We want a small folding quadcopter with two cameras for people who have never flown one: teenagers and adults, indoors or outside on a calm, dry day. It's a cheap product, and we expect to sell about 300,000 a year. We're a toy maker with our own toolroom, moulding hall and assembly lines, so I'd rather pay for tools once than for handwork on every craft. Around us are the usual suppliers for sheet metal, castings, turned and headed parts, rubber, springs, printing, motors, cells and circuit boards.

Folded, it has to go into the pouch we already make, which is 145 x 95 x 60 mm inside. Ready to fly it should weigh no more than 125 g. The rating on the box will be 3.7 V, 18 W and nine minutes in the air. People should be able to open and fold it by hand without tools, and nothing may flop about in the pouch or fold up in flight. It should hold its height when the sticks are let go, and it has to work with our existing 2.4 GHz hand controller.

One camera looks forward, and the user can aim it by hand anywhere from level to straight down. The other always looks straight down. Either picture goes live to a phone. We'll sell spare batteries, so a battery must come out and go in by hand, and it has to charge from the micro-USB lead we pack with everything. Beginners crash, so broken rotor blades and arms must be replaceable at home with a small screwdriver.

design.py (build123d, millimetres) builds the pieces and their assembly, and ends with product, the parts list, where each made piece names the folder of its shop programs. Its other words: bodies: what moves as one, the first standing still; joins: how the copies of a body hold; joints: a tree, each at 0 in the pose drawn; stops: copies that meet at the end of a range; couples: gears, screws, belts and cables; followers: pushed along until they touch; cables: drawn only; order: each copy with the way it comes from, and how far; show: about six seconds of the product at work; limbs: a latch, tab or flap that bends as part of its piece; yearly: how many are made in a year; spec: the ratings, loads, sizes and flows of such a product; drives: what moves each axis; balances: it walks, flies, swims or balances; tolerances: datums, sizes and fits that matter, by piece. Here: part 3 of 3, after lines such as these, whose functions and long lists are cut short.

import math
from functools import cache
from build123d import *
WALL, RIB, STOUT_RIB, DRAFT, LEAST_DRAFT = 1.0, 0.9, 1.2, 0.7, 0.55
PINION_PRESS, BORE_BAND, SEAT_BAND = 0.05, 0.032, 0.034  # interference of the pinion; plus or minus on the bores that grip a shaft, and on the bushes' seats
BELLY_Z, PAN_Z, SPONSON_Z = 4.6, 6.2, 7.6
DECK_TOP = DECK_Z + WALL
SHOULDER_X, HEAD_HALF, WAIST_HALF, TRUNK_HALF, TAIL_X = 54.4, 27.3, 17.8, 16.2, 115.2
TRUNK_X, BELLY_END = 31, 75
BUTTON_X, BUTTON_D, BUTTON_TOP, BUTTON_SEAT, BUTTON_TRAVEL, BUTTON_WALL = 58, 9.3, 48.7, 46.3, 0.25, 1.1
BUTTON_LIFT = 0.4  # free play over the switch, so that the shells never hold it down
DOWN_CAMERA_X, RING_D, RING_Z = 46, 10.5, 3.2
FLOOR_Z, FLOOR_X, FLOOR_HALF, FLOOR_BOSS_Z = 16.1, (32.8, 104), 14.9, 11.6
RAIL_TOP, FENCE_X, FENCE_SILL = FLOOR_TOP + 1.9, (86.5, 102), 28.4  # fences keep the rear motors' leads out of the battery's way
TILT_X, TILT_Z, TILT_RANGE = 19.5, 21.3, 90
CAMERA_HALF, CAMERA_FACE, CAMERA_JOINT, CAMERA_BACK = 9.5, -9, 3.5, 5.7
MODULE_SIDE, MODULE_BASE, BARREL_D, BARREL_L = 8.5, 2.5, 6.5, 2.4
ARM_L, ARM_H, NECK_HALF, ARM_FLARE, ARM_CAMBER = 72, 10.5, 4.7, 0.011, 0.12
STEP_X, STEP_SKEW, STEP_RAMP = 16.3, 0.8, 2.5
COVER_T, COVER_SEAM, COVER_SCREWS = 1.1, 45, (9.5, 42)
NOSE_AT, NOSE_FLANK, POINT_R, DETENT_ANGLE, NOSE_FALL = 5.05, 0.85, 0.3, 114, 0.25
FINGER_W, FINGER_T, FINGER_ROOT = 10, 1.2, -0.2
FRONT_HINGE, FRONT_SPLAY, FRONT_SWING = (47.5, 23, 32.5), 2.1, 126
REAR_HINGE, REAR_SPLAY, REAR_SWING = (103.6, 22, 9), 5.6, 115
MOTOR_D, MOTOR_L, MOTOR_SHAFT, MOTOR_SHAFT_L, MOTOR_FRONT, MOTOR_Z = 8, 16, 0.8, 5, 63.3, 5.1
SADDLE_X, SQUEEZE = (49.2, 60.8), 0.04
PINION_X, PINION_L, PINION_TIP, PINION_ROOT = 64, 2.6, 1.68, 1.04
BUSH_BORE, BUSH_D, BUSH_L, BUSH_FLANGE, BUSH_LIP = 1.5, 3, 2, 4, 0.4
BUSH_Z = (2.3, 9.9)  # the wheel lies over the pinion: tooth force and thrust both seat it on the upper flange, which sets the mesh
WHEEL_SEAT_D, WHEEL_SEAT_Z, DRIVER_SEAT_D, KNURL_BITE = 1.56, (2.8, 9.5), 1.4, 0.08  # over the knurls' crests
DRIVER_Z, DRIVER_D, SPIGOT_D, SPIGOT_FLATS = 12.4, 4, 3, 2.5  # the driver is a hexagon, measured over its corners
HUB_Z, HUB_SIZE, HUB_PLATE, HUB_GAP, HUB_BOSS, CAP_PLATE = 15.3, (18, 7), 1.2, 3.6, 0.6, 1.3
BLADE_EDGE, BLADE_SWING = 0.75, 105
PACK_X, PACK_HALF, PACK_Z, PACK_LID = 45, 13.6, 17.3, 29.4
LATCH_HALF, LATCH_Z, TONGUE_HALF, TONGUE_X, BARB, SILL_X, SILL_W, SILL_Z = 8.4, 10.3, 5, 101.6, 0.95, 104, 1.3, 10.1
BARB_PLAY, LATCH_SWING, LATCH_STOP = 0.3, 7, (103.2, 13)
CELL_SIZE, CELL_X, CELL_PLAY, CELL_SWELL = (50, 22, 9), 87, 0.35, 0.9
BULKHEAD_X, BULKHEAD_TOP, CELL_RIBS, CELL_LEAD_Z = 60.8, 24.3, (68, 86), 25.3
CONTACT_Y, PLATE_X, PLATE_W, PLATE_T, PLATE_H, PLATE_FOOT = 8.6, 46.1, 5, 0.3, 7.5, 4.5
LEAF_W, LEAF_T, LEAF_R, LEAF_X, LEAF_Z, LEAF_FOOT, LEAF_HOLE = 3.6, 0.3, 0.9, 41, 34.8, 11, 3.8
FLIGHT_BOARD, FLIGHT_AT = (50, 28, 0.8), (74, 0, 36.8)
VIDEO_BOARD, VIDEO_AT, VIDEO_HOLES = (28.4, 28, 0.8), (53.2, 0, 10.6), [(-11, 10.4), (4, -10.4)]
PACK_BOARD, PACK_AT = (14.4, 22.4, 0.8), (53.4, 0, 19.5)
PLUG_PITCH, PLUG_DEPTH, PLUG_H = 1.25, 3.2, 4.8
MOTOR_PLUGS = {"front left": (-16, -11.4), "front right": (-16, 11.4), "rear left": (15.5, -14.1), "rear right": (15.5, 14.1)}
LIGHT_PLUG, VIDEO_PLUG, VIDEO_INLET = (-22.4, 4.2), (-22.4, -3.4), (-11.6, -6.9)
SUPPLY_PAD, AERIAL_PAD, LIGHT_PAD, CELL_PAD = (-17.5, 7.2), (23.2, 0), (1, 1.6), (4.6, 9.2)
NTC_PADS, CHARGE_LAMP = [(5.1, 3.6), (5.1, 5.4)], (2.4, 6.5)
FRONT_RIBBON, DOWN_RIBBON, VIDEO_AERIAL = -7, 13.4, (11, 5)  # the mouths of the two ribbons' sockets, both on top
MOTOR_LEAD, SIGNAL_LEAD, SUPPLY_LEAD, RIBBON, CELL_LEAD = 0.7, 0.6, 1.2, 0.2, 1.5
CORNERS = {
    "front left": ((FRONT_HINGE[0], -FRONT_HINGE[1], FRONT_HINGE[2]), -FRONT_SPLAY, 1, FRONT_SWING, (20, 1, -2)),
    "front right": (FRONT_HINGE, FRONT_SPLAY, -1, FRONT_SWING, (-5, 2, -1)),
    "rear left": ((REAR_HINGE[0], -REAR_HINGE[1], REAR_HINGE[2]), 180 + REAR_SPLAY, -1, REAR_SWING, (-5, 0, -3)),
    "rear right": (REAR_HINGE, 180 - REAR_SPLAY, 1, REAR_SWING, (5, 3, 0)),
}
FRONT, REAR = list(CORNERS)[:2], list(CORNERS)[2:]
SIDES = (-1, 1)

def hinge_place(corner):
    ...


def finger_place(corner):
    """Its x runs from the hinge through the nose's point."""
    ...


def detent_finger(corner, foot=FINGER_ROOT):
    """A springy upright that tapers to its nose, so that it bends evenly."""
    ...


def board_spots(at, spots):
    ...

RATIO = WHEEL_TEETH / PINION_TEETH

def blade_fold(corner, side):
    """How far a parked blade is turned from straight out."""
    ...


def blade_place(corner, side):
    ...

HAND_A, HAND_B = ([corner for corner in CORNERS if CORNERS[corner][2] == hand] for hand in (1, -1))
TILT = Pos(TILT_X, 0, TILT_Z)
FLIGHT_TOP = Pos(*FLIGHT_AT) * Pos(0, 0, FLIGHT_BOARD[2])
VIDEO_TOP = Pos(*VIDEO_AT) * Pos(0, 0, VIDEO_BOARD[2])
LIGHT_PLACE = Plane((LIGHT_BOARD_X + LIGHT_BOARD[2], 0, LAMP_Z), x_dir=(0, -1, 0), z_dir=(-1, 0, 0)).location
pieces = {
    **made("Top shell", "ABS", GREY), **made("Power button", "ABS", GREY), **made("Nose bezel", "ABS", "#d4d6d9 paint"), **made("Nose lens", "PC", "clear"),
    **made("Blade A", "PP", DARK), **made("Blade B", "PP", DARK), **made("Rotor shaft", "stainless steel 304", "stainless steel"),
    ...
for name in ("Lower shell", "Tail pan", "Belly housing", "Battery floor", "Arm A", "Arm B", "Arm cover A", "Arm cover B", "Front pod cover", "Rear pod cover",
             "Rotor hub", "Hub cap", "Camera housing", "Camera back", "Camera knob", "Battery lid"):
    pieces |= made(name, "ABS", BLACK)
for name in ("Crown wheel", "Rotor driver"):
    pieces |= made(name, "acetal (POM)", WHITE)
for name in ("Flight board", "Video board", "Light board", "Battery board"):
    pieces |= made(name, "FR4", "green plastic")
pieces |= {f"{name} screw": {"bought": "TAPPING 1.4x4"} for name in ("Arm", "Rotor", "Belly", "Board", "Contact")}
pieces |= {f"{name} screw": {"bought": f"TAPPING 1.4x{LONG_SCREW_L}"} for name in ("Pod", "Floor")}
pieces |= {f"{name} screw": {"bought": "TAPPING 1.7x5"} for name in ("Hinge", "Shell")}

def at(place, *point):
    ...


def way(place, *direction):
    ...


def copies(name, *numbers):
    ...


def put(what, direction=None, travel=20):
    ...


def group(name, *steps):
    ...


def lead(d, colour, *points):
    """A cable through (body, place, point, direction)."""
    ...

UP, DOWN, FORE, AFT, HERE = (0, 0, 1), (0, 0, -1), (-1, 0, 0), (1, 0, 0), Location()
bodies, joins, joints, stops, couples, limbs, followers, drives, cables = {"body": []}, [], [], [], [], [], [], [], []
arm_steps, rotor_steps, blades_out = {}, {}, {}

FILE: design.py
for n, (corner, (hinge, heading, hand, swing, parked)) in enumerate(CORNERS.items(), 1):
    letter, number = ("A", HAND_A.index(corner) + 1) if hand > 0 else ("B", HAND_B.index(corner) + 1)
    place, front, pair = hinge_place(corner), corner in FRONT, (2 * n - 1, 2 * n)
    arm_copy, cover_copy = f"Arm {letter}-{number}", f"Arm cover {letter}-{number}"
    pod_copy, shell_copy = (f"Front pod cover-{n}", "Lower shell-1") if front else (f"Rear pod cover-{n - 2}", "Tail pan-1")
    blade_copy = dict(zip(SIDES, copies(f"Blade {letter}", 2 * number - 1, 2 * number)))
    arm_body, rotor_body, motor_body, fold, detent = (f"{corner} {word}" for word in ("arm", "rotor", "motor", "fold", "detent"))
    bodies[arm_body] = [arm_copy, cover_copy, pod_copy, f"Motor-{n}", f"Motor pad-{n}", *copies("Bush", n, n + 4), *copies("Pod screw", *pair), *copies("Arm screw", *pair)]
    bodies[rotor_body] = [f"{name}-{n}" for name in ("Crown wheel", "Rotor shaft", "Rotor driver", "Rotor hub", "Hub cap", "Rotor screw")] + copies("Blade washer", *pair)
    bodies[motor_body] = [f"Motor shaft-{n}", f"Pinion-{n}"]
    joins += [[f"Bush-{n}", arm_copy, "press"], [f"Bush-{n + 4}", pod_copy, "press"], [f"Pinion-{n}", f"Motor shaft-{n}", "press"],
              [f"Crown wheel-{n}", f"Rotor shaft-{n}", "press"], [f"Rotor driver-{n}", f"Rotor shaft-{n}", "press"], [f"Motor pad-{n}", arm_copy, "glue"],
              *([copy, f"Rotor hub-{n}", "glue"] for copy in copies("Blade washer", *pair))]
    opened = {f"{corner} blade {k}": abs(blade_fold(corner, side)) for k, side in enumerate(SIDES, 1)}
    blades_out |= opened
    joints += [
        {"name": fold, "type": "hinge", "on": "body", "moves": arm_body, "at": list(hinge), "axis": [0, 0, -hand], "range": [0, swing], "holds_by": [shell_copy, arm_copy]},
        {"name": rotor_body, "type": "hinge", "on": arm_body, "moves": rotor_body, "at": at(place, ARM_L, 0, HUB_Z), "axis": [0, 0, -hand], "after": {fold: swing, **opened}},
        {"name": motor_body, "type": "hinge", "on": arm_body, "moves": motor_body, "at": at(place, MOTOR_FRONT, 0, MOTOR_Z), "axis": way(place, 1, 0, 0)}]
    for name, side in zip(opened, SIDES):  # a blade has no stop: its spin holds it out, and a hand can swing it on until it meets its twin
        bodies[name] = [blade_copy[side]]
        joints.append({"name": name, "type": "hinge", "on": rotor_body, "moves": name, "at": at(blade_place(corner, side), 0, 0, 0), "axis": [0, 0, -side], "range": [0, opened[name] + BLADE_SWING], "holds_by": "load", "after": {fold: swing}})
    stops += [{"joint": fold, "at": angle, "between": [arm_copy, shell_copy]} for angle in (0, swing)]
    couples.append({"follows": motor_body, "drive": rotor_body, "ratio": -hand * RATIO, "between": [f"Pinion-{n}", f"Crown wheel-{n}"]})
    drives.append({"joint": rotor_body, "by": [f"Motor-{n}", f"Motor shaft-{n}"], "rated": 0.0035, "peak": 0.0051, "speed": 8500 * 6})
    reach = detent_finger(corner, FINGER_ROOT + 0.1).bounding_box()
    limbs.append({"name": detent, "of": shell_copy, "box": [[round(v, 2) for v in reach.min - Vector(0.05, 0.05, 0)], [round(v, 2) for v in reach.max + Vector(0.05, 0.05, 0.1)]],
                  "at": at(finger_place(corner), NOSE_AT, 0, FINGER_ROOT), "axis": way(finger_place(corner), 0, 1, 0), "range": [0, 5.7]})
    followers.append({"joint": detent, "between": [detent, arm_copy], "toward": -1})
    rotor_steps[corner] = [put(f"Rotor hub-{n}", UP, 8), put(copies("Blade washer", *pair), UP, 10), put(blade_copy[hand], UP, 10), put(blade_copy[-hand], UP, 10), put(f"Hub cap-{n}", UP, 6), put(f"Rotor screw-{n}", UP, 8)]
    arm_steps[corner] = [
        group(f"{corner} motor with pinion", put([f"Motor-{n}", f"Motor shaft-{n}"]), put(f"Pinion-{n}", way(place, 1, 0, 0), 8)),
        group(f"{corner} shaft with wheel", put(f"Rotor shaft-{n}"), put(f"Crown wheel-{n}", DOWN, 12)),
        group(f"{corner} pod cover with bush", put(pod_copy), put(f"Bush-{n + 4}", UP, 8)),
        group(arm_body, put(arm_copy), put(f"Bush-{n}", DOWN, 14), put(f"Motor pad-{n}", DOWN, 10), put(f"@{corner} shaft with wheel", DOWN, 18), put(f"@{corner} motor with pinion", DOWN, 12),
              put(f"@{corner} pod cover with bush", DOWN, 8), put(copies("Pod screw", *pair), DOWN, 10), put(cover_copy, DOWN, 8), put(copies("Arm screw", *pair), DOWN, 8),
              put(f"Rotor driver-{n}", UP, 6), *([] if front else rotor_steps[corner]))]
    out, (plug_x, plug_y) = math.copysign(1, hinge[1]), board_spots(FLIGHT_AT, [MOTOR_PLUGS[corner]])[0]
    for k, colour in zip(SIDES, ("red", "blue") if hand > 0 else ("white", "black")):  # opening winds 10 mm of lead on the sleeve; a loop inside the body gives it
        apart, pole, y = 0.38 * k, k * PLUG_PITCH / 2, 2.78 * hand
        low = hinge[2] + 2.1 + apart
        in_arm = [((MOTOR_FRONT - MOTOR_L, 2 * hand, MOTOR_Z + apart), FORE), ((COVER_SCREWS[1], y, MOTOR_Z + apart), FORE), ((STEP_X + 4, y, 3.17 + apart), FORE),
                  ((COVER_SCREWS[0] - 1.5, y, 3.17 + apart), FORE), ((5.2, y, 2.45 + apart), (-1, 0, -0.3)), ((2.8, 5.2 * hand, 2.1 + apart), (0, hand, 0))]
        if front:
            top = FLIGHT_AT[2] + FLIGHT_BOARD[2] + PLUG_H
            loop = [((hinge[0] + 5.6, out * 15.3, low), AFT), ((plug_x + 3, out * 15.2, low), AFT), ((plug_x + 8.2 - apart, out * 14.9, low + 5.2 - apart), UP),
                    ((plug_x + 2.8, plug_y + out * 0.6, top + 2.65 - apart), (-1, -out * 0.4, 0)), ((plug_x + pole, plug_y, top), DOWN)]
        else:
            x = plug_x + out * pole  # the two rear sockets are turned half round to each other; red or white goes to pin 1, the battery's plus
            loop = [((plug_x + 5, out * 7.5, low), FORE), ((x, out * 12, low), (0, out, 0)), ((x, out * 15.7, FLOOR_Z - 1), UP), ((x, out * 15.7, FENCE_SILL - 0.6), UP),
                    ((x, plug_y + out * 0.3, FLIGHT_AT[2] - PLUG_H), UP)]
        cables.append(lead(MOTOR_LEAD, colour, *((arm_body, place, *p) for p in in_arm), *(("body", HERE, *p) for p in loop)))

bodies["camera"] = ["Camera housing-1", "Camera back-1", "Camera module-1", *copies("Camera knob", 1, 2), *copies("Friction ring", 1, 2)]
bodies["battery"] = ["Battery case-1", "Battery lid-1", "Cell-1", "Battery board-1", *copies("Contact plate", 1, 2)]
bodies["button"] = ["Power button-1", "Switch stem-1"]  # the cap only rests on the stem, which doesn't follow it upward
joins += [["Nose lens-1", "Nose bezel-1", "glue"], ["Light board-1", "Nose bezel-1", "glue"], ["Camera module-1", "Camera housing-1", "glue"], ["Camera back-1", "Camera housing-1", "glue"],
          ["Camera module-2", "Belly housing-1", "glue"], ["Cell-1", "Battery case-1", "glue"], ["Battery board-1", "Battery case-1", "glue"], ["Battery lid-1", "Battery case-1", "snap"],
          ["Barometer foam-1", "Flight board-1", "glue"],
          *([copy, "Camera housing-1", "snap"] for copy in copies("Camera knob", 1, 2)), *([copy, "Battery board-1", "solder"] for copy in copies("Contact plate", 1, 2)),
          *([copy, "Flight board-1", "solder"] for copy in ["Switch-1", "Four-pole plug-1", "Three-pole plug-1", *copies("Two-pole plug", 1, 2, 3, 4)]), ["Four-pole plug-2", "Video board-1", "solder"]]
joints += [
    {"name": "camera tilt", "type": "hinge", "on": "body", "moves": "camera", "at": [TILT_X, 0, TILT_Z], "axis": [0, -1, 0], "range": [0, TILT_RANGE], "holds_by": ["Friction ring-1", "Lower shell-1"]},
    {"name": "battery", "type": "slide", "on": "body", "moves": "battery", "at": [TAIL_X, 0, PACK_Z], "axis": AFT, "range": [0, TAIL_X - PACK_X + 2], "comes_out": True, "after": {"latch": LATCH_SWING},
     "holds_by": ["Battery case-1", "Tail pan-1"]},
    {"name": "button", "type": "slide", "on": "body", "moves": "button", "at": [BUTTON_X, 0, BUTTON_SEAT], "axis": DOWN, "range": [-BUTTON_LIFT, BUTTON_TRAVEL], "holds_by": ["Switch-1", "Switch stem-1"]}]
stops += [{"joint": "camera tilt", "at": angle, "between": ["Camera knob-1", "Lower shell-1"]} for angle in (0, TILT_RANGE)]
stops += [{"joint": "battery", "at": 0, "between": ["Battery case-1", "Lower shell-1"]}, {"joint": "button", "at": -BUTTON_LIFT, "between": ["Power button-1", "Top shell-1"]},
          {"joint": "button", "at": BUTTON_TRAVEL, "between": ["Switch stem-1", "Switch-1"]}]
limbs.append({"name": "latch", "of": "Battery case-1", "box": [[TONGUE_X - 0.5, -TONGUE_HALF - 0.3, LATCH_Z - BARB - 0.2], [TAIL_X - 1.6, TONGUE_HALF + 0.3, LATCH_Z + 1.3]],
              "at": [TAIL_X - 1.4, 0, LATCH_Z + WALL / 2], "axis": [0, 1, 0], "range": [0, LATCH_SWING]})

# Rails
#   VBAT, 3.7 V, 9 A at peak: cell and its two leads, 10 A fuse, protection switches that trip from 16 A, contact plates, leaf contacts, two supply leads, flight board.
#   VSW, 3.7 V, 0.7 A: VBAT behind the power switch's latch; it feeds the two boards' regulators and the nose lamps. It sags to 2.9 V at full throttle.
#   3.0 V, 40 mA: the flight board's regulator; controller, inertial sensor, barometer and radio, all on that board and all good down to 2.4 V.
#   3.3 V, 0.35 A: the video board's regulator, behind a 3.9 V step-up converter that runs from 2 V; Wi-Fi module, and the cameras with their 2.8 V and 1.2 V regulators.
#   5 V, 0.3 A: micro-USB B socket of the battery, to its charger, which lights a lamp and watches the thermistor on the cell; the battery is charged out of the craft.
# Loads
#   Each motor: its own low-side MOSFET with a shunt and a freewheel diode, a two-pole plug, and two leads through its hinge.
#     A stalled one would draw 6 A; the controller reads the shunt, holds it to 2 A, and cuts it if it stays there for a second.
#   Nose lamps: a MOSFET, a three-pole plug and two leads on its outer poles. Video board: four leads for VSW, ground and a serial line.
#   Each camera: a 24-way ribbon with an 8-bit bus to the video board. Power button: the tact switch on the flight board.
#   There is no brake, encoder or stop button: the controller cuts the motors, and pulling the battery isolates them.
# The video lead and the front ribbon each have a fold of 25 mm, so that they are plugged in with the belly held clear.
CELL_FRONT, PACK_TOP = CELL_X - CELL_SIZE[0] / 2, Pos(*PACK_AT) * Pos(0, 0, PACK_BOARD[2])
for side, colour, pad in zip(SIDES, ("black", "red"), NTC_PADS):
    y = side * CONTACT_Y
    cables.append(lead(SUPPLY_LEAD, colour, ("body", HERE, (LEAF_X - LEAF_FOOT + 0.9, y, LEAF_Z + LEAF_T), UP), ("body", HERE, (LEAF_X - LEAF_HOLE, y + side * 3.4, 42), AFT),
                       ("body", FLIGHT_TOP, (SUPPLY_PAD[0] - 4.8, side * (SUPPLY_PAD[1] + 1), 4.8), (1, -side * 0.3, 0)), ("body", FLIGHT_TOP, (SUPPLY_PAD[0], side * SUPPLY_PAD[1], 0), DOWN)))
    cables.append(lead(CELL_LEAD, colour, ("battery", HERE, (CELL_FRONT, side * CELL_PAD[1] / 2, CELL_LEAD_Z), FORE), ("battery", PACK_TOP, (CELL_PAD[0], side * CELL_PAD[1], 0), (0.75, side * 0.9, -1))))
    cables.append(lead(SIGNAL_LEAD, "white", ("battery", HERE, (CELL_FRONT, pad[1] / 2, CELL_LEAD_Z), FORE), ("battery", PACK_TOP, (*pad, 0), (0.3, 0.4, -1))))
    x, y = LIGHT_PLUG[0], LIGHT_PLUG[1] + side * PLUG_PITCH
    cables.append(lead(SIGNAL_LEAD, colour, ("body", FLIGHT_TOP, (x, y, PLUG_H), UP), ("body", FLIGHT_TOP, (x - 3, y, PLUG_H + 3), FORE), ("body", LIGHT_PLACE, (-side * LIGHT_PAD[0], LIGHT_PAD[1], 0), UP)))
for k, colour in enumerate(("black", "yellow", "white", "red")):
    pole = (k - 1.5) * PLUG_PITCH
    x, y, drop = VIDEO_PLUG[0], VIDEO_PLUG[1] + pole, VIDEO_AT[0] + VIDEO_INLET[0]
    fold = [((drop - 8, y, 45.4), FORE), ((drop - 13, y, 40.4), DOWN), ((drop - 8, y, 35.4), AFT), ((drop - 2.8, y, 35.4), AFT), ((drop + 0.4, y, DECK_TOP), DOWN), ((drop + 0.4, y, 27), DOWN)]
    cables.append(lead(SIGNAL_LEAD, colour, ("body", FLIGHT_TOP, (x, y, PLUG_H), UP), ("body", FLIGHT_TOP, (x - 3, y, PLUG_H + 3), FORE), *(("body", HERE, *p) for p in fold),
                       ("body", VIDEO_TOP, (VIDEO_INLET[0], VIDEO_INLET[1] + pole, PLUG_H), DOWN)))
tilt_loop = [((TRUNK_X - 4, 0, 21), UP), ((TRUNK_X - 2.7, 0, 24.5), AFT), ((TRUNK_X - 1.4, 0, 21), DOWN), ((TRUNK_X + 0.6, 0, 17.3), AFT)]
fold = [((TRUNK_X + 2.6, 0, 21), UP), ((TRUNK_X + 4.6, 0, 29.5), AFT), ((TRUNK_X + 6.6, 0, 21), DOWN)]
cables += [
    lead(RIBBON, "orange", ("camera", TILT, (CAMERA_FACE + WALL + 0.4 + MODULE_BASE, 0, -2), AFT), ("camera", TILT, (CAMERA_JOINT, 0, -4.2), AFT), ("camera", TILT, (CAMERA_BACK, 0, -4.2), AFT),
         *(("body", HERE, *p) for p in tilt_loop + fold), ("body", VIDEO_TOP, (FRONT_RIBBON, 0, 0.6), AFT)),
    lead(RIBBON, "orange", ("body", HERE, (DOWN_CAMERA_X + MODULE_SIDE / 2, 0, BELLY_Z + WALL + 1.5), AFT), ("body", VIDEO_TOP, (DOWN_RIBBON + 2.5, 0, -4.4), AFT),
         ("body", VIDEO_TOP, (DOWN_RIBBON + 5, 0, -1.9), UP), ("body", VIDEO_TOP, (DOWN_RIBBON + 2.5, 0, 0.6), FORE), ("body", VIDEO_TOP, (DOWN_RIBBON, 0, 0.6), FORE)),
    # The two aerials are quarter-wave wires, 29 mm long, with one end free
    lead(SIGNAL_LEAD, "grey", ("body", FLIGHT_TOP, (*AERIAL_PAD, 0), UP), ("body", FLIGHT_TOP, (AERIAL_PAD[0] + 3, 0, 3), AFT), ("body", HERE, (TAIL_X - 3.5, 4, 37.5), (0, 1, 0)),
         ("body", HERE, (TAIL_X - 3.5, 12, DECK_TOP + 0.35), (0, 1, 0))),
    lead(SIGNAL_LEAD, "grey", ("body", Pos(*VIDEO_AT), (*VIDEO_AERIAL, -2.6), AFT), ("body", HERE, (BELLY_END - 5.5, 7.5, 7.6), AFT), ("body", HERE, (BELLY_END - 2, 4, 7), (0, -1, -0.1)),
         ("body", HERE, (BELLY_END - 2, -6.5, BELLY_Z + WALL + 0.7), (0, -1, 0)), ("body", HERE, (BELLY_END - WALL - 0.6, -9.5, 11.8), UP))]

order = [
    *(step for corner in CORNERS for step in arm_steps[corner]),
    group("flight board", put("Flight board-1"), put(["Switch-1", "Switch stem-1"], UP, 5), put(["Four-pole plug-1", "Three-pole plug-1", *copies("Two-pole plug", 1, 2)], UP, 5),
          put(copies("Two-pole plug", 3, 4), DOWN, 5), put("Barometer foam-1", UP, 5)),
    group("nose", put("Nose bezel-1"), put("Nose lens-1", FORE, 12), put("Light board-1", AFT, 5)),
    group("canopy", put("Top shell-1"), put("Power button-1", DOWN, 15)),
    group("camera", put("Camera housing-1"), put("Camera module-1", AFT, 15), put("Camera back-1", AFT, 5),
          *(put(f"Friction ring-{n}", (0, side, 0), 5) for n, side in enumerate(SIDES, 1))),
    group("video board", put("Video board-1"), put("Four-pole plug-2", UP, 5)),
    group("belly", put("Belly housing-1"), put("Camera module-2", UP, 20), put("@video board", UP, 12), put(copies("Board screw", 5, 6), UP, 12)),
    group("battery board", put("Battery board-1"), put(copies("Contact plate", 1, 2), UP, 5)),
    group("battery", put("Battery case-1"), put("@battery board", UP, 12), put("Cell-1", UP, 14), put("Battery lid-1", UP, 10)),
    put("Lower shell-1"), put("@flight board", UP, 15), put(copies("Board screw", 1, 2, 3, 4), UP, 15),
    put(copies("Leaf contact", 1, 2), UP, 25), put(copies("Contact screw", 1, 2), UP, 15), put("@nose", UP, 15),  # the contacts come soldered to the board's leads
    *(put(f"@{corner} arm", UP, 45) for corner in FRONT),
    put("@canopy", UP, 25), put([*copies("Hinge screw", 1, 2), *copies("Shell screw", 1, 2, 3, 4)], DOWN, 30),
    put("@camera", DOWN, 20), *(put(f"Camera knob-{n}", (0, side, 0), 10) for n, side in enumerate(SIDES, 1)),
    *(put(f"@{corner} arm", DOWN, 30) for corner in REAR),  # the craft lies on its back; each is plugged in through the open bay
    put("Battery floor-1", DOWN, 25), put("Tail pan-1", DOWN, 20), put([*copies("Hinge screw", 3, 4), "Belly screw-3"], DOWN, 15),
    put("@belly", DOWN, 20), put([*copies("Floor screw", 1, 2), *copies("Belly screw", 1, 2)], DOWN, 20),
    *(step for corner in FRONT for step in rotor_steps[corner]),
    put("@battery", AFT, 75)]

# The moulded bores of the press fits: a point on each one's axis, its diameter and its band
press_bores = {
    **{name: ([ARM_L, 0, BUSH_Z[1] + BUSH_L / 2], BUSH_D - SQUEEZE, SEAT_BAND) for name in ("Arm A", "Arm B")},
    **{name: ([ARM_L, 0, BUSH_Z[0] - BUSH_L / 2], BUSH_D - SQUEEZE, SEAT_BAND) for name in ("Front pod cover", "Rear pod cover")},
    "Pinion": ([0, 0, PINION_L / 2], MOTOR_SHAFT - PINION_PRESS, BORE_BAND),
    "Crown wheel": ([0, 0, MOTOR_Z], WHEEL_SEAT_D - KNURL_BITE, BORE_BAND),
    "Rotor driver": ([0, 0, round((DRIVER_Z - HUB_Z) / 2, 2)], DRIVER_SEAT_D - KNURL_BITE, BORE_BAND)}
tolerances = {name: {"features": [{"at": point, "d": round(d, 2), "size": [-band, band]}]} for name, (point, d, band) in press_bores.items()}

product = {
    "name": "Folding quadcopter with two cameras", "yearly": 300000, "balances": True,
    "pieces": pieces, "bodies": bodies, "joins": joins, "joints": joints, "stops": stops, "couples": couples, "limbs": limbs, "followers": followers, "drives": drives,
    "cables": cables, "order": order, "tolerances": tolerances,
    "show": [
        {"move": {f"{corner} fold": FRONT_SWING for corner in FRONT}, "seconds": 1},
        {"move": {f"{corner} fold": REAR_SWING for corner in REAR}, "seconds": 1},
        {"move": blades_out, "light": True, "seconds": 0.7},
        {"move": {f"{corner} rotor": 1080 for corner in CORNERS}, "seconds": 1.5, "steady": True},
        {"move": {"camera tilt": TILT_RANGE, **{f"{corner} rotor": 2520 for corner in CORNERS}}, "seconds": 2, "steady": True}],
    "spec": {"size": [128, 85, 55], "grams": 100, "volts": 3.7, "watts": 18, "run_hours": 0.15},
}
